**Pocket press for dough bait**

**Who and why**
- Anglers who fish with soft dough shape it round the hook by hand. It comes out uneven and falls off on the cast.
- We want a small hand press that moulds the dough round the hook in one squeeze.

**What it must do**
- Make two baits: a drop-shaped pellet with a crease along it, and a ringed grub, each 15 to 30 mm long.
- Trim off surplus dough in the same squeeze.
- Let the line or hook shank, up to 0.8 mm thick, lead out uncut.
- Line up the two halves of a bait within 0.4 mm.
- Reopen by itself, held any way up, to a gap of at least 70 mm between the forms.
- Need less than 1 N at the forms to close when empty.

**Size and mass**
- Shut: at most 110 x 35 x 30 mm.
- At most 30 g.

**Loads and life**
- Pinch of up to 50 N over the forms without damage.
- The same 50 N at the forms, pushing the open press past its limit, without damage.
- 10,000 squeezes.
- Used wet, rinsed in fresh water and put away damp.

**Range**
- More bait shapes will follow. They should need little new tooling, and owners should be able to fit them with no more than a pocket knife.

**Business**
- 100,000 a year.
- Shop price about 5 euros, so at most 0.80 euros ex works, assembled and bagged.
- Processes and suppliers are open.

---

**What the squeeze asks for**

The hand gives up to 50 N, and the dough needs it right at the forms. So finger and thumb should press straight behind the bait, with no lever between. The worse load is misuse: 50 N pushing the open press backward acts on a long arm against a short stop. The 70 mm gap sets the travel, and the 0.4 mm match sets the guidance.

**Two arms on a pin**

The cheapest layout is one moulding, bent like sugar tongs. Within 30 mm of thickness its bow can be a half circle of about 14 mm radius, 44 mm long. To open 70 mm at forms 60 mm away it must turn 71°, or 1.24 rad. With a 1.8 mm wall the strain is 1.8 × 1.24 / (2 × 44) = 2.5 %, above the 2 % or so at which ABS yields. A thinner bow lets the forms wander sideways.

So there are two stiff arms on a pin, with a separate spring. They open 87°. At the end of the forms nearest the pin, 58.6 mm out, the gap is 2 × 58.6 × sin 43.5° = 81 mm.

The two forms could lie end to end, which makes a slim tool. They then take about 48 mm of length, and even in a 110 mm press the nearer one starts some 46 mm from the pin, where the same angle gives only 63 mm. Side by side they need 24.6 mm across their lips. With a plate edge and 1.6 mm walls, that makes a head 30 mm wide.

**Arms as open channels**

Two solid arms of this outline would weigh more than 35 g. Each is therefore an open channel, 19 mm wide, with a 1.8 mm back, 2 mm sides (3 mm in the upper arm) and cross ribs.

ABS suits them. It is stiff, and it shrinks only about 0.6 %, which matters for a tight pocket 27 mm wide. Polypropylene shrinks more and is softer. Acetal would run better on the pin, but it shrinks about 2 % and costs more.

**Forms that come out**

Forms moulded into the arms would save two pieces, but each new bait would need new arm moulds, with their slides. Separate inserts need only two simple moulds.

Each insert is a 2 mm plate on a ledge in the head's pocket. It is 0.04 mm oversize on each side, which keeps dough from getting behind it. Two barbs, 0.25 mm proud, hold it down. Their undersides slope at 45°, so they wedge the plate on to its ledge, strip off the mould core and let the plate be levered out. A nick in one corner takes the knife's point. Screws or glue would add cost.

**Lips that trim and stop**

Round each form stands a lip 1.2 mm high. Shut, the plates are 2.4 mm apart, which gives surplus dough somewhere to go. The lips meet in a plane through the pin's axis, so they touch all round at once, and they are also the closing stop. The pellet's lip is 1.1 mm wide, rounded to a flat of 0.4 mm.

One insert has the pellet's hollow, 4.4 mm deep. The other has a flat pad with a ridge that presses the crease. Each holds half the grub. The line's notches, 0.9 mm wide and deep, are all in the deep insert; the lip opposite stays flat, so nothing pinches the line.

**Lining up the halves**

The inner cheeks need 0.15 mm of play on the pin. Over 14.7 mm of hinge width, that and the end float let the middle of the forms stray about 0.8 mm, twice the limit.

A post on the lower arm, 49.5 mm from the pin, therefore enters a socket in the upper one. It has about 0.1 mm of play each way. With 0.11 mm at the hinge, the forms stray 0.2 mm at their middle and 0.25 mm at their tips. The socket is open toward the pin, because the post enters on an arc and the pin already fixes the length. A flare and the post's rounded tip catch an error of about 1 mm.

**Spring**

The upper arm with its insert weighs about 12 g, at 44 mm from the pin: 5.2 N mm. The spring is 0.7 mm stainless wire with 6.2 turns, 7 mm across. With its legs it gives about 0.28 N mm per degree.

- Open, it is wound 30° and gives 8 N mm, so the arm stays on its stop any way up.
- Shut, it is wound about 124° and gives 35 N mm, or 35 / 71 = 0.49 N at the heads.
- Its stress is then 1.09 × 32 × 35 / (π × 0.7³) = 1130 MPa, 58 % of the wire's 1950 MPa. About 60 % is allowed, if the wire is stress relieved after coiling.

**Forced open**

The upper arm's heel stops on the end of the lower arm's back, about 10.9 mm from the axis. A push of 50 N at 71 mm puts 50 × 71 / 10.9 = 330 N on heel and pin.

Each side of the 2 mm pin takes 165 N, with the middles of the fixed and moving cheeks about 3 mm apart: 165 × 3 / 0.785 = 630 MPa. At the far end of the forms, 83.7 mm out, the push gives 630 × 83.7 / 71 = 740 MPa. Annealed 304 would bend, so the pin must be hard-drawn wire that yields above that. The inner cheeks are blended broadly into the arm, because this push bends its neck.

With 2 mm sides, like the lower arm's, the neck would reach an estimated 40 MPa, and ABS yields at 42. The upper arm's sides are therefore 3 mm thick, the extra being on the inside. Just past the hinge this raises the section modulus from about 101 to 141 mm³, which lowers the stress to 40 × 101 / 141 = 29 MPa. The lower arm bears the same push, but its cheeks run straight on into its sides, with no step between. Where they meet, 13.7 mm from the pin, its section modulus is about 105 mm³, and the stress 50 × (71 − 13.7) / 105 = 27 MPa.

**Making it**

- **Arms:** injection moulded, parted along the rim, with 1° of draft on the channel. Slides form the pin holes.
- **Inserts:** injection moulded in two-plate moulds without slides. Their backs follow the hollows, with about 1.6 mm of wall behind them.
- **Pin:** cut from wire, pointed in one blow, knurled at the other end and tumbled. Having no head, it needs no ring or riveting, which serves the price.
- **Spring:** coiled, joggled and cut on a wire former, then stress relieved.

Nothing is bought finished; wire and ABS come in as stock.

**Assembly**

1. Snap the shallow insert into the lower arm and the deep one into the upper.
2. Nest the upper arm's cheeks between the lower arm's.
3. Lay in the spring, wound by 30°, with a leg in the notched rib of each arm.
4. Press in the pin, point first. It is 0.03 mm tight in the outer cheeks, and its knurl locks in one.

**Check against the brief**

- **Size:** met, 100 x 30 x 25 mm of 110 x 35 x 30; the hinge is thickest.
- **Mass:** about 24 g by estimate; to be weighed.
- **Baits:** met; the pellet is 21.6 mm long, the grub about 24 mm along its curve, of 15 to 30.
- **Match of halves:** within 0.4 mm as drawn, 0.25 mm sideways at the tips and 0.1 mm lengthways. Not shown for moulded pieces: the tolerances of post, socket, pockets and inserts must still be added up.
- **Trimming:** to be tested. The rings scallop the grub's lip, which narrows to roughly 0.5 mm at the ends.
- **Line exit:** met, 0.9 mm for a 0.8 mm line.
- **Gap:** met, 81 mm against 70 at the narrowest place.
- **Reopening:** met any way up when empty. With the weight against it the spring has (35 − 5.2) / 71 = 0.42 N to part the heads, so very tacky dough may need a finger; to be tested. If it does, the spring must be made stronger.
- **Closing effort:** met, 0.49 N at the middle of the heads and 0.6 N at their near end, or 0.69 N with the arm's weight against it, under 1 N.
- **Pinch of 50 N:** to be tested. A plain 1.6 mm disc, 26 mm across and loaded on a 4 mm spot, reaches about 33 MPa; ABS yields at 42.
- **Forced open with 50 N:** missed by estimate. With the push at the far end of the forms, the upper arm's neck is estimated at 29 × 67.2 / 54.5 = 36 MPa, 85 % of yield, and the lower arm's at 50 × 70 / 105 = 33 MPa, but the sharpest corner of either may still yield locally, and that would be damage. At the 1.2 mm root of the lower arm's cheeks a notch factor of 42 / 33 = 1.3 is enough, and handbooks give more for so sharp a corner. That root must be broadened, then both arms tested.
- **10,000 squeezes:** to be tested, mainly on the spring. Its 58 % is close to the limit, so its fatigue must be worked out first.
- **Wet use:** met, with ABS and stainless steel throughout.
- **New shapes:** met on tooling, with two insert moulds each and the same arms. Missed on changing them with a pocket knife: it takes an estimated 100 N, and a blade that slips at such a force can cut the hand. The barbs must be eased before release. Their height and length have to be found by trial on moulded pieces, until an insert lifts out with little force, yet tacky dough can't pull it out.
- **Cost:** not costed; pieces, assembly and bagging must be priced against 0.80 euros. ABS, snapped-in inserts, a headless pin and lips that double as the stop serve it.

The model still lacks the eased barbs and the broader root of the lower arm's cheeks.

Two moulding risks stay open. Where the inner cheeks overlap the side walls the section is nearly 5 mm, and under the shallow insert's ridge it is over 4 mm; both may sink and must be cored out. The lips and the pocket seats have no draft, so they may drag on ejection, and must be given some.

design.py (build123d, millimetres) builds the pieces and their assembly, and ends with product, the parts list, where each made piece names the folder of its shop programs. Its other words: bodies: what moves as one, the first standing still; joins: how the copies of a body hold; joints: a tree, each at 0 in the pose drawn; flexible: thin and springy; stops: copies that meet at the end of a range; springs: their two ends; order: each copy with the way it comes from, and how far; show: about six seconds of the product at work; yearly: how many are made in a year; spec: the ratings, loads, sizes and flows of such a product.

FILE: design.py
"""Hinged dough-bait press: two sprung arms close a pair of inserts that form a pear and a grub."""
from math import acos, asin, atan2, cos, degrees, hypot, radians, sin, tan

from build123d import *


# Arms: origin on the pin, x toward the head, the back below; the lips of the inserts meet at z = 0.
LENGTH, HEAD_W, ARM_W, CHEEK_R = 100, 30, 19, 12.5
REACH = LENGTH - CHEEK_R
SIDE_WALL, HEAD_WALL, CROSS_WALL = 2, 1.6, 1.2
UPPER_WALL = 3  # the upper arm's side walls, thicker because a push past the opening stop bends its neck
BACK_WALL = 1.8
DRAFT, EDGE_R, INSIDE_R, ROOT_R = 1, 1, 0.5, 1.2
RIM_Z, BACK_SLOPE, OPEN = -1.2, 2.5, 87
NECK_X, NECK_R, SHOULDER_X, SHOULDER_R, NOSE_BOW, NOSE_R = 53.5, 16, 61.5, 9, 2.5, 8.5
POCKET_X, POCKET_R = 58.2, 5
LEDGE = 0.9  # seat of the insert
BARB_X, BARB_L, BARB_H = 71, 9, 0.25
BARB_T = 0.5
RIB_XS, RIB_H, RIB_T, RIB_R = (25.5, 37.5), 9, 1, 0.4  # rib heights count from the back
LOW_RIB_X, LOW_RIB_H, NOTCH_W, NOTCH_DEPTH, NOTCH_R = 14.5, 6.5, 2.4, 2.5, 0.3
POST_X, POST_D, POST_TOP, POST_EDGE_R, POST_BORE = 49.5, 3.6, 4.5, 0.6, 1.8
POST_BORE_DEPTH, BRACE_H = 12, 4
SOCKET_X, SOCKET_L, SOCKET_W, SOCKET_R, SOCKET_GAP, PRONG_R = 50.5, 5.8, 7.8, 2, 3.9, 0.7
FLARE_DEPTH, FLARE_ANGLE = 0.7, 30  # leads the post into the socket
DIMPLE_D, DIMPLE_DEPTH, DIMPLE_PITCH = 1, 0.6, 6

# Hinge
PLAY = 0.4
KNUCKLE_R, KNUCKLE_W = CHEEK_R - BACK_WALL - PLAY, ARM_W - 2 * (SIDE_WALL + PLAY)
KNUCKLE_X, KNUCKLE_WALL, KNUCKLE_EDGE_R, WALL_END_X = 16.5, 2.3, 0.8, 6
STEP_R, NECK_ROOT_R = 2.4, 6
HEEL_X = -4  # opening stop
SHROUD_X, SHROUD_TOP, SHROUD_LEAN, SHROUD_R = -8.1, 4.2, 0.3, 11
BOSS_D, BOSS_H, BOSS_R, INNER_BOSS_H = 5.5, 0.7, 0.5, 0.4
THRUST_D, END_FLOAT = 4.5, 0.15  # a low boss outside each inner cheek runs on the outer cheek
PIN_D, PIN_L = 2, 20
KNURL_L, POINT = 2.4, 0.3  # a straight knurl, rolled up 0.1 a side, locks the pin in one outer cheek
SEAT_D, HOLE_D = PIN_D - 0.03, PIN_D + 0.15  # tight in the outer cheeks, free in the inner ones

# Spring: the coil lies against the pin, and each leg slopes from it down to the floor of its arm
WIRE_D, LEG_L, LEG_Y = 0.7, 24, 0.6
COIL_R, COIL_TURNS, COIL_PITCH, PRELOAD = 3.15, 6, 0.72, 30
JOGGLE_FROM, JOGGLE_TO, JOGGLE_R = 1.5, 7.5, 1.5  # brings the upper leg back to the middle of its arm
COIL_SHIFT = COIL_R - (WIRE_D + PIN_D) / 2
LEG_DROP = CHEEK_R - BACK_WALL - WIRE_D / 2 + COIL_SHIFT * sin(radians(OPEN / 2 - BACK_SLOPE))
LEG_SLOPE = degrees(asin(LEG_DROP / hypot(COIL_R, LEG_L)) - atan2(COIL_R, LEG_L)) - BACK_SLOPE
COIL_ANGLE = 360 * COIL_TURNS + 180 - OPEN - 2 * LEG_SLOPE
COIL_L = COIL_PITCH * COIL_ANGLE / 360
COIL_CENTRE = Vector(COIL_SHIFT, 0, 0).rotate(Axis.Y, -OPEN / 2)

# Inserts: origin between the barbs, level with the lips.
PLATE_T, FORM_WALL = 2, 1.6
LEAD_IN, LEAD_IN_H = 0.4, 0.7  # the plate's chamfer spreads the barbs
PLATE_TIGHT = 0.04  # a side: the plate is centred in its pocket and keeps dough out of it
NICK_X, NICK_Y, NICK_D = -12.1, 12.6, 3
LIP_W, GRUB_LIP_W, LIP_R = 1.1, 1, 0.35
EXIT_W, EXIT_DEPTH, SIDE_EXIT_RING = 0.9, 0.9, 7
PEAR_X, PEAR_Y, PEAR_R, PEAR_TIP_R, PEAR_L, PEAR_FLANK_R = -3.6, -4.4, 6.4, 2, 13.2, 18  # inside the lip
PEAR_DEPTH, FLOOR_R, FLOOR_X, FLOOR_STEP, FLOOR_DISH = 3.4, 5.5, -0.3, 0.4, 0.6
HALFWAY_INSET, HALFWAY_L = 0.4, 11  # the hollow at half its depth
PAD_GAP, PAD_H, PAD_R = 0.5, 0.4, 0.3
CREASE_X, CREASE_L, CREASE_W, CREASE_H, CREASE_R = 0.7, 17.5, 2.8, 1.9, 0.4
# The grub's rings from tail to head: x, y, radius, heading
RINGS = [(-10.4, 3.6, 1.0, 75), (-10.1, 4.6, 1.3, 65), (-9.4, 5.6, 1.6, 52), (-8.4, 6.5, 1.9, 40), (-7.0, 7.2, 2.3, 28),
         (-5.5, 7.8, 2.6, 18), (-3.7, 8.2, 2.9, 10), (-1.8, 8.4, 3.1, 4), (0.2, 8.5, 3.2, 0), (2.2, 8.4, 3.1, -2),
         (4.2, 8.3, 3.0, -5), (6.2, 8.0, 2.7, -8), (8.2, 7.7, 2.4, -10), (10.0, 7.4, 1.9, -10)]
RING_BULGE = 0.65  # half length of a ring, over its radius

PINCH = 50  # newtons, of finger and thumb on the heads
FAR = 30  # reaches past an arm's depth or width
STOP_PLANE = Plane.YZ.rotated((0, -OPEN, 0)).offset(HEEL_X)  # where the open arm's heel lies in the lower arm


def back_z(x, inset=0):
    """Height of an arm's back, which is tangent to the cheeks, or of its floor."""
    return x * tan(radians(BACK_SLOPE)) - (CHEEK_R - inset) / cos(radians(BACK_SLOPE))


def plan(side, radii, inset):
    """A symmetric outline that ends in the head's nose, from the corners of one side and their radii."""
    side = [*side, (REACH - NOSE_BOW, HEAD_W / 2)]
    with BuildSketch() as outline:
        with BuildLine():
            Polyline(*side[::-1], *[(x, -y) for x, y in side])
            ThreePointArc((side[-1][0], -HEAD_W / 2), (REACH, 0), side[-1])
        make_face()
        for (x, _), r in zip(side, (*radii, NOSE_R)):
            fillet(outline.vertices().filter_by_position(Axis.X, x - 0.1, x + 0.1), r)
        offset(amount=-inset)
    return outline.sketch


def arm_plan(inset):
    """An arm seen from its open side: channel, neck and head."""
    side = [(-FAR, ARM_W / 2), (NECK_X, ARM_W / 2), (SHOULDER_X, HEAD_W / 2)]
    return plan(side, (ARM_W / 3, NECK_R, SHOULDER_R), inset)


def pocket_plan(inset):
    """The pocket of a head, one wall inside its outline."""
    return plan([(POCKET_X - HEAD_WALL, HEAD_W / 2)], [POCKET_R + HEAD_WALL], HEAD_WALL + inset)


def barbs(length):
    """The two low catches of a pocket. Their undersides slope at 45 degrees, to wedge the insert on to its ledge and strip off the core."""
    with BuildPart() as part:
        with BuildSketch(Plane.YZ), Locations((HEAD_W / 2 - HEAD_WALL, RIM_Z)):
            Polygon((-BARB_H, 0), (-BARB_H, -BARB_T), (BARB_H, -BARB_T - 2 * BARB_H), (BARB_H, 0), align=None)
        extrude(amount=length / 2, both=True)
        mirror(about=Plane.XZ)
    return part.part


def drafted(outline, inset):
    """A tall prism that is outline(inset) at z = 0 and narrows toward the back."""
    top = CHEEK_R + 3
    with BuildPart() as prism:
        with BuildSketch(Plane((0, 0, top), (1, 0, 0), (0, 0, -1))):
            add(outline(inset - top * tan(radians(DRAFT))))
        extrude(amount=2 * top, taper=DRAFT)
    return prism.part


def side_view(inset, top, cheek=True):
    """An arm seen along the pin: the sloping back, and the cheek to which it is tangent."""
    with BuildSketch() as outline:
        with Locations(Rot(Z=BACK_SLOPE) * Pos(0, inset - CHEEK_R)):
            Rectangle(LENGTH, FAR, align=Align.MIN)
        split(bisect_by=Plane.XZ.offset(-top))
        if cheek:
            with Locations(Rot(Z=BACK_SLOPE - 90)):
                Circle(CHEEK_R - inset)
    return outline.sketch


def arm_outside(cheek):
    """The solid outer form of an arm, with its edges rounded."""
    with BuildPart() as arm:
        with BuildSketch(Plane.XZ) as side:
            add(side_view(0, RIM_Z, cheek))
            if cheek:
                fillet(side.vertices().sort_by_distance((CHEEK_R, RIM_Z, 0))[0], ROOT_R)
        extrude(amount=FAR, both=True)
        add(drafted(arm_plan, 0), mode=Mode.INTERSECT)
        back, *_, rim = arm.faces().filter_by(GeomType.PLANE).sort_by(lambda f: f.normal_at().Z)
        fillet((back.edges() + rim.edges()).filter_by_position(Axis.Y, 1, FAR), EDGE_R)
    return arm.part


def channel(start, end, wall=SIDE_WALL):
    """The room between an arm's side walls."""
    with BuildPart() as room:
        add(drafted(arm_plan, wall))
        split(bisect_by=Plane.YZ.rotated((0, -DRAFT, 0)).offset(start))
        split(bisect_by=Plane.YZ.rotated((0, DRAFT, 0)).offset(end), keep=Keep.BOTTOM)
    return room.part


def arm_room(start, blend=0, wall=SIDE_WALL):
    """The hollow of the channel, from start (its corners rounded by blend) to the cross wall, and the head's pocket with its ledge and barbs."""
    with BuildPart() as room:
        add([channel(start, POCKET_X - CROSS_WALL, wall), drafted(pocket_plan, LEDGE)])
        if blend:
            fillet(room.faces().sort_by(Axis.X)[0].edges().sort_by(SortBy.LENGTH)[-2:], blend)
        with BuildSketch(Plane.XZ):
            add(side_view(BACK_WALL, 0))
        extrude(amount=FAR, both=True, mode=Mode.INTERSECT)
        floors = room.faces().filter_by(GeomType.PLANE).filter_by(lambda f: f.normal_at().Z < -0.9)
        fillet(floors.edges().filter_by_position(Axis.X, 1, REACH), INSIDE_R)
        with BuildSketch(Plane.XY.offset(RIM_Z)):
            add(pocket_plan(0))
        extrude(amount=-PLATE_T)
        add(Pos(X=BARB_X) * barbs(BARB_L), mode=Mode.SUBTRACT)
    return room.part


def ribs(*more):
    """Two tall cross ribs, a low one with a notch that guides the spring's leg, and more as (x, height)."""
    with BuildPart() as part:
        for x, high in ((LOW_RIB_X, LOW_RIB_H), *((x, RIB_H) for x in RIB_XS), *more):
            with BuildSketch(Plane.XY.offset(back_z(x) + high)), Locations((x, 0)):
                Rectangle(RIB_T, ARM_W - SIDE_WALL)
            rib = extrude(amount=0.75 * BACK_WALL - high, taper=-DRAFT / 2)
            fillet(rib.edges().filter_by(Axis.Y).group_by(Axis.Z)[-1], RIB_R)
        with BuildSketch(Plane.YZ.offset(LOW_RIB_X)), Locations((0, back_z(LOW_RIB_X) + LOW_RIB_H)):
            RectangleRounded(NOTCH_W, 2 * NOTCH_DEPTH, NOTCH_R)
        extrude(amount=RIB_T, both=True, mode=Mode.SUBTRACT)
    return part.part


def make_lower_arm():
    with BuildPart() as arm:
        add(arm_outside(cheek=True))
        add(arm_room(-CHEEK_R), mode=Mode.SUBTRACT)
        # the back curls up between the cheeks, and its end is the opening stop
        with BuildPart(mode=Mode.SUBTRACT):
            add(channel(-CHEEK_R - 1, KNUCKLE_X + 1))
            split(bisect_by=STOP_PLANE)
        add(ribs((POST_X, BRACE_H)))  # the last rib braces the post sideways
        with BuildSketch(Plane.XY.offset(POST_TOP)), Locations((POST_X, 0)):
            Circle(POST_D / 2)
        post = extrude(amount=back_z(POST_X, BACK_WALL / 2) - POST_TOP, taper=-DRAFT)
        fillet(post.edges().sort_by(Axis.Z)[-1], POST_EDGE_R)
        with BuildSketch(Plane.XY.offset(POST_TOP)), Locations((POST_X, 0)):
            Circle(POST_BORE / 2)
        extrude(amount=-POST_BORE_DEPTH, taper=DRAFT / 2, mode=Mode.SUBTRACT)
        with BuildPart() as bosses:
            with BuildSketch(Plane.XZ.offset(ARM_W / 2 + BOSS_H)):
                Circle(BOSS_D / 2)
            extrude(amount=-2 * BOSS_H)
            fillet(bosses.edges().sort_by(Axis.Y)[0], BOSS_R)
            mirror(about=Plane.XZ)
        Cylinder(SEAT_D / 2, FAR, rotation=(90, 0, 0), mode=Mode.SUBTRACT)
    return arm.part


def knuckle():
    """The solid round end of the upper arm: inner cheeks, shroud and heel."""
    with BuildPart() as part:
        with BuildSketch(Plane.XZ) as side:
            add(side_view(0, RIM_Z))
            with Locations((HEEL_X, RIM_Z)):
                Rectangle(KNUCKLE_X - HEEL_X, FAR, align=(Align.MIN, Align.MAX), mode=Mode.INTERSECT)
            Circle(KNUCKLE_R)
            fillet(side.vertices().sort_by_distance((KNUCKLE_R, RIM_Z, 0))[0], NECK_ROOT_R)
        extrude(amount=KNUCKLE_W / 2, both=True)
        fillet(part.edges().filter_by(GeomType.CIRCLE).filter_by(lambda e: abs(e.radius - KNUCKLE_R) < 0.01), KNUCKLE_EDGE_R)
        Cylinder(THRUST_D / 2, ARM_W - 2 * (SIDE_WALL + END_FLOAT), rotation=(90, 0, 0))
    return part.part


def spring_room():
    """The hollow between the inner cheeks."""
    with BuildPart() as room:
        with BuildSketch(Plane.XZ) as side:
            Polygon((SHROUD_X, back_z(SHROUD_X, BACK_WALL)), (NECK_X, back_z(NECK_X, BACK_WALL)), (NECK_X, FAR), (-FAR, FAR),
                    (-FAR, SHROUD_TOP), (SHROUD_X - SHROUD_LEAN, SHROUD_TOP), align=None)
            fillet(side.vertices().sort_by(Axis.Y)[0], SHROUD_R)
        extrude(amount=FAR, both=True)
        add(channel(-CHEEK_R, KNUCKLE_X + 2, (ARM_W - KNUCKLE_W) / 2 + KNUCKLE_WALL), mode=Mode.INTERSECT)
        # the inner bosses run on to the shroud, in the line of draw
        with BuildPart(mode=Mode.SUBTRACT) as bosses:
            with BuildSketch(Plane.XZ.offset(KNUCKLE_W / 2 - KNUCKLE_WALL - INNER_BOSS_H).rotated((DRAFT, 0, 0))), Locations((0, -CHEEK_R / 2)):
                SlotCenterToCenter(CHEEK_R, BOSS_D, rotation=90)
            extrude(amount=KNUCKLE_WALL)
            fillet(bosses.faces().sort_by(Axis.Y)[-1].edges(), BOSS_R)
            mirror(about=Plane.XZ)
    return room.part


def make_upper_arm():
    with BuildPart() as arm:
        add(arm_outside(cheek=False))
        # the side walls end short of the outer cheeks, and are rounded into the inner ones
        split(bisect_by=Plane.YZ.offset(WALL_END_X))
        with BuildPart(mode=Mode.SUBTRACT) as cheeks:
            with BuildSketch(Plane.XZ.offset(KNUCKLE_W / 2)):
                Circle(CHEEK_R + PLAY)
            extrude(amount=2 * SIDE_WALL)
            fillet(cheeks.edges().sort_by(Axis.Y)[-1], KNUCKLE_EDGE_R)
            mirror(about=Plane.XZ)
        add(knuckle())
        add([arm_room(KNUCKLE_X, STEP_R, UPPER_WALL), spring_room()], mode=Mode.SUBTRACT)
        fillet(arm.edges().filter_by(GeomType.ELLIPSE).sort_by_distance((0, 0, KNUCKLE_R))[:2], KNUCKLE_EDGE_R)
        add(ribs())
        # guide socket, open toward the hinge and flared at its mouth
        slot = (POST_X + PLAY / 2 - SOCKET_L / 2, 0)
        with BuildSketch(Plane.XY.offset(RIM_Z)) as socket:
            with Locations((SOCKET_X, 0)):
                Rectangle(SOCKET_L, SOCKET_W)
            fillet(socket.vertices().group_by(Axis.X)[-1], SOCKET_R)
            with Locations(slot):
                SlotCenterToCenter(SOCKET_L, SOCKET_GAP, mode=Mode.SUBTRACT)
            fillet(socket.vertices().group_by(Axis.X)[0], PRONG_R)
        extrude(amount=back_z(POST_X, BACK_WALL / 2) - RIM_Z, taper=-DRAFT / 2)
        with BuildSketch(Plane.XY.offset(RIM_Z)), Locations(slot):
            SlotCenterToCenter(SOCKET_L, SOCKET_GAP + 2 * FLARE_DEPTH * tan(radians(FLARE_ANGLE)))
        extrude(amount=-2 * FLARE_DEPTH, taper=FLARE_ANGLE, mode=Mode.SUBTRACT)
        with Locations((SOCKET_X, 0, RIM_Z)), GridLocations(0, DIMPLE_PITCH, 1, 2):
            Hole(DIMPLE_D / 2, DIMPLE_DEPTH)
        Cylinder(HOLE_D / 2, FAR, rotation=(90, 0, 0), mode=Mode.SUBTRACT)
    return arm.part


def pear(grow=0, length=PEAR_L):
    """The pear's outline: a large and a small circle, joined by hollow flanks."""
    big, tip, flank = PEAR_R + grow, PEAR_TIP_R + grow, PEAR_FLANK_R - grow
    a, b = big + flank, tip + flank
    centre = Vector(a, 0).rotate(Axis.Z, degrees(acos((a**2 + length**2 - b**2) / (2 * a * length))))
    belly, neck = centre * (big / a), centre + (Vector(length, 0) - centre) * (flank / b)
    with BuildSketch() as outline:
        with BuildLine():
            ThreePointArc((belly.X, -belly.Y), (-big, 0), belly)
            RadiusArc(belly, neck, -flank)
            ThreePointArc(neck, (length + tip, 0), (neck.X, -neck.Y))
            RadiusArc((neck.X, -neck.Y), (belly.X, -belly.Y), -flank)
        make_face()
    return Pos(PEAR_X, PEAR_Y) * outline.sketch


def pear_hollow(grow=0):
    """The deep form: the pear at the lip runs down, through a shorter pear, into a round floor."""
    centre, r, floor_z = Vector(PEAR_X + FLOOR_X, PEAR_Y), FLOOR_R + grow, -PEAR_DEPTH - grow
    top, halfway = pear(grow), pear(grow - HALFWAY_INSET, HALFWAY_L)
    # the floor's edge has one arc under each of the pear's four
    floor = Wire([Edge.make_three_point_arc(*[centre + (edge @ t - centre).normalized() * r for t in (0, 0.5, 1)])
                  for edge in top.wire().order_edges()])
    with BuildPart() as form:
        add(Solid.make_loft([Pos(Z=RIM_Z - grow) * top.wire(), Pos(Z=(RIM_Z - PEAR_DEPTH) / 2 - grow) * halfway.wire(), Pos(Z=floor_z) * floor]))
        # the round floor is sunk a step further, and dished
        with BuildSketch(Plane.XZ.shift_origin((centre.X, 0, floor_z)).offset(-centre.Y)):
            with BuildLine():
                Polyline((0, -FLOOR_STEP - FLOOR_DISH), (0, 0), (r - FLOOR_STEP / 2, 0), (r - FLOOR_STEP, -FLOOR_STEP))
                TangentArc((0, -FLOOR_STEP - FLOOR_DISH), (r - FLOOR_STEP, -FLOOR_STEP), tangent=(1, 0))
            make_face()
        revolve(axis=Axis(centre, (0, 0, 1)))
    return form.part


def ring_planes():
    """Each ring's plane, with x along the grub, and its radius."""
    return [(Plane(Pos(x, y) * Rot(Z=heading)), r) for x, y, r, heading in RINGS]


def grub_lip():
    """A smooth outline round the grub's rings."""
    rings = ring_planes()
    left, right = ([at.from_local_coords((0, way * (r + GRUB_LIP_W))) for at, r in rings[::2]] for way in (1, -1))
    tail, head = (at.from_local_coords((way * (RING_BULGE * r + LIP_W), 0)) for (at, r), way in ((rings[0], -1), (rings[-1], 1)))
    with BuildSketch() as outline:
        with BuildLine():
            Spline(tail, *right, head, *left[::-1], periodic=True)
        make_face()
    return outline.sketch


def insert_blank():
    """What both inserts share: the plate, the two lips and half of the grub."""
    with BuildPart() as insert:
        with BuildSketch(Plane.XY.offset(RIM_Z)), Locations((-BARB_X, 0)):
            add(pocket_plan(-PLATE_TIGHT))
        extrude(amount=-PLATE_T)
        back = insert.faces().sort_by(Axis.Z)[0]
        chamfer(back.edges(), LEAD_IN, LEAD_IN_H, reference=back)
        add(barbs(BARB_L + PLAY), mode=Mode.SUBTRACT)  # a rebate for each barb
        # a nick over the ledge takes a knife's point, to lever the insert out
        with Locations((NICK_X, NICK_Y)):
            Cylinder(NICK_D / 2, FAR, mode=Mode.SUBTRACT)
        with BuildSketch(Plane.XY.offset(RIM_Z)):
            add([grub_lip(), pear(LIP_W)])
            add(pear(), mode=Mode.SUBTRACT)
        extrude(amount=-RIM_Z, dir=(0, 0, 1))
        fillet(insert.edges().group_by(Axis.Z)[-1], LIP_R)
        # the back follows the grub
        with BuildPart():
            for at, r in ring_planes()[1::2]:
                with BuildSketch(Plane(at.origin, (0, 0, 1), at.x_dir)):
                    Circle(r + FORM_WALL)
            loft()
            split(bisect_by=Plane.XY.offset(RIM_Z - PLATE_T), keep=Keep.BOTTOM)
        for at, r in ring_planes():
            with BuildSketch(at):
                Ellipse(RING_BULGE * r, r)
                split(bisect_by=Plane.XZ)
            revolve(axis=Axis(at.origin, at.x_dir), mode=Mode.SUBTRACT)
    return insert.part


def make_shallow_insert():
    crest_z, crest_r = RIM_Z + PAD_H + CREASE_H, CREASE_L**2 / (8 * CREASE_H) + CREASE_H / 2
    with BuildPart() as insert:
        add(insert_blank())
        with BuildPart() as pad:
            with BuildSketch(Plane.XY.offset(RIM_Z)):
                add(pear(-PAD_GAP))
            extrude(amount=PAD_H, dir=(0, 0, 1))
            fillet(pad.edges().group_by(Axis.Z)[-1], PAD_R)
        # a lens-shaped ridge presses a crease into the pear
        with BuildPart():
            with BuildSketch(Plane.YZ.offset(CREASE_X)) as section:
                with Locations((PEAR_Y, crest_z + CREASE_R / 2)):
                    Polygon((0, 0), (-CREASE_W, -2 * CREASE_H), (CREASE_W, -2 * CREASE_H), align=None)
                fillet(section.vertices().sort_by(Axis.Y)[-1], CREASE_R)
            revolve(axis=Axis((CREASE_X, 0, crest_z - crest_r), (0, 1, 0)))
            split(bisect_by=Plane.XY.offset(RIM_Z + PAD_H))
    return insert.part


def make_deep_insert():
    with BuildPart() as insert:
        add(insert_blank())
        add(pear_hollow(FORM_WALL))
        add(pear_hollow(), mode=Mode.SUBTRACT)
        # notches for the line: both tips, and the inner side of the grub
        (head, head_r), (side, side_r) = ring_planes()[-1], ring_planes()[SIDE_EXIT_RING]
        for at, way in (((PEAR_X + PEAR_L + PEAR_TIP_R, PEAR_Y), (1, 0, 0)),
                        (head.from_local_coords((RING_BULGE * head_r, 0)), head.x_dir),
                        (side.from_local_coords((0, -side_r)), -side.y_dir)):
            with BuildSketch(Plane(Vector(at) + Vector(way) * LIP_W / 2, (0, 0, 1), way)):
                SlotOverall(2 * EXIT_DEPTH, EXIT_W)
            extrude(amount=LIP_W, both=True, mode=Mode.SUBTRACT)
        mirror(about=Plane.XZ, mode=Mode.REPLACE)  # it meets the shallow insert face to face
    return insert.part

def make_pin():
    """A headless pin along z, pointed below. The knurl at its upper end is drawn plain, like a thread."""
    with BuildPart() as pin:
        Cylinder(PIN_D / 2, PIN_L)
        chamfer(pin.edges().sort_by(Axis.Z)[0], POINT)
    return pin.part


def on_leg(angle, y, along):
    """A point of the leg that leaves the coil at this angle."""
    return COIL_CENTRE + Vector(COIL_R, y, along).rotate(Axis.Y, -angle)


COIL_START = 270 - LEG_SLOPE
LOWER_LEG = [on_leg(COIL_START, LEG_Y, along) for along in (LEG_L, 0)]
UPPER_LEG = [on_leg(COIL_START - COIL_ANGLE, y, -along) for y, along in
             ((LEG_Y - COIL_L, 0), (LEG_Y - COIL_L, JOGGLE_FROM), (-LEG_Y, JOGGLE_TO), (-LEG_Y, LEG_L))]

def make_spring():
    with BuildPart() as spring:
        with BuildLine() as path:
            Line(*LOWER_LEG)
            add(Pos(COIL_CENTRE + (0, LEG_Y, 0)) * Rot(0, -COIL_START, 0) * Rot(90, 0, 0) * Edge.make_helix(COIL_PITCH, COIL_L, COIL_R, lefthand=True))
            FilletPolyline(*UPPER_LEG, radius=JOGGLE_R)
        with BuildSketch(Plane(LOWER_LEG[0], z_dir=LOWER_LEG[1] - LOWER_LEG[0])):
            Circle(WIRE_D / 2)
        sweep(path=path.wire())
    return spring.part


LOWER = Pos(0, 0, CHEEK_R) * Rot(0, 0, -90) * Rot(0, BACK_SLOPE, 0)
UPPER = LOWER * Rot(0, -OPEN, 0) * Rot(180, 0, 0)


def placed(point, place=LOWER):
    """A point of an arm, in the product."""
    return list((place * Pos(point)).position)


def turned(way, place=LOWER):
    """A direction of an arm, in the product."""
    return list(Vector(placed(way, place)) - place.position)


if __name__ == "__main__":
    assembly = Compound(children=[
        LOWER * make_lower_arm(),  # Lower arm-1
        LOWER * Pos(X=BARB_X) * make_shallow_insert(),  # Shallow insert-1
        UPPER * make_upper_arm(),  # Upper arm-1
        UPPER * Pos(X=BARB_X) * make_deep_insert(),  # Deep insert-1
        LOWER * Rot(90, 0, 0) * make_pin(),  # Pin-1
        LOWER * make_spring(),  # Spring-1
    ])

product = {
    "name": "Dough-bait press",
    "yearly": 100000,
    "pieces": {
        "Lower arm": {"folder": "lower_arm", "material": "ABS", "finish": "#ffe31a plastic"},
        "Upper arm": {"folder": "upper_arm", "material": "ABS", "finish": "#ffe31a plastic"},
        "Shallow insert": {"folder": "shallow_insert", "material": "ABS", "finish": "#2468cc plastic"},
        "Deep insert": {"folder": "deep_insert", "material": "ABS", "finish": "#2468cc plastic"},
        "Pin": {"folder": "pin", "material": "stainless steel 304", "finish": "stainless steel"},
        "Spring": {"folder": "spring", "material": "stainless spring steel 301", "finish": "stainless steel", "flexible": True},
    },
    "bodies": {"lower": ["Lower arm-1", "Shallow insert-1", "Pin-1", "Spring-1"], "upper": ["Upper arm-1", "Deep insert-1"]},
    "joins": [["Shallow insert-1", "Lower arm-1", "snap"], ["Deep insert-1", "Upper arm-1", "snap"], ["Pin-1", "Lower arm-1", "press"]],
    # 0 is open, on the heel; the spring returns the arm there from shut, where lip meets lip
    "joints": [{"name": "press", "type": "hinge", "on": "lower", "moves": "upper", "at": [0, 0, CHEEK_R], "axis": [1, 0, 0], "range": [0, OPEN]}],
    "stops": [{"joint": "press", "at": 0, "between": ["Upper arm-1", "Lower arm-1"]},
              {"joint": "press", "at": OPEN, "between": ["Deep insert-1", "Shallow insert-1"]}],
    "springs": [{"copy": "Spring-1", "from": ["lower", placed(LOWER_LEG[0])], "to": ["upper", placed(UPPER_LEG[-1])]}],
    "order": [
        {"put": ["Lower arm-1"]},
        {"put": ["Shallow insert-1"], "from": turned((0, 0, 1)), "travel": 10},
        {"group": "upper", "steps": [{"put": ["Upper arm-1"]}, {"put": ["Deep insert-1"], "from": turned((0, 0, 1), UPPER), "travel": 10}]},
        {"put": ["@upper"], "from": turned((1, 0, 0), UPPER), "travel": FAR},
        {"put": ["Spring-1"], "from": turned((1, 0, 1)), "travel": FAR},
        {"put": ["Pin-1"], "from": [-1, 0, 0], "travel": FAR},
    ],
    "show": [{"move": {"press": OPEN}, "seconds": 1.6}, {"move": {"press": OPEN}, "seconds": 0.8}, {"move": {"press": 0}, "seconds": 0.7},
             {"move": {"press": OPEN}, "seconds": 1.4}, {"move": {"press": OPEN}, "seconds": 0.8}, {"move": {"press": 0}, "seconds": 0.7}],
    # the pinch acts at the heads, straight over the dough, so the lever gains nothing
    "spec": {"size": [HEAD_W, LENGTH, None],
             "loads": [{"joint": "press", "newtons": PINCH}, {"on": "Shallow insert-1", "newtons": PINCH, "way": [0, 0, -1]}]},
}
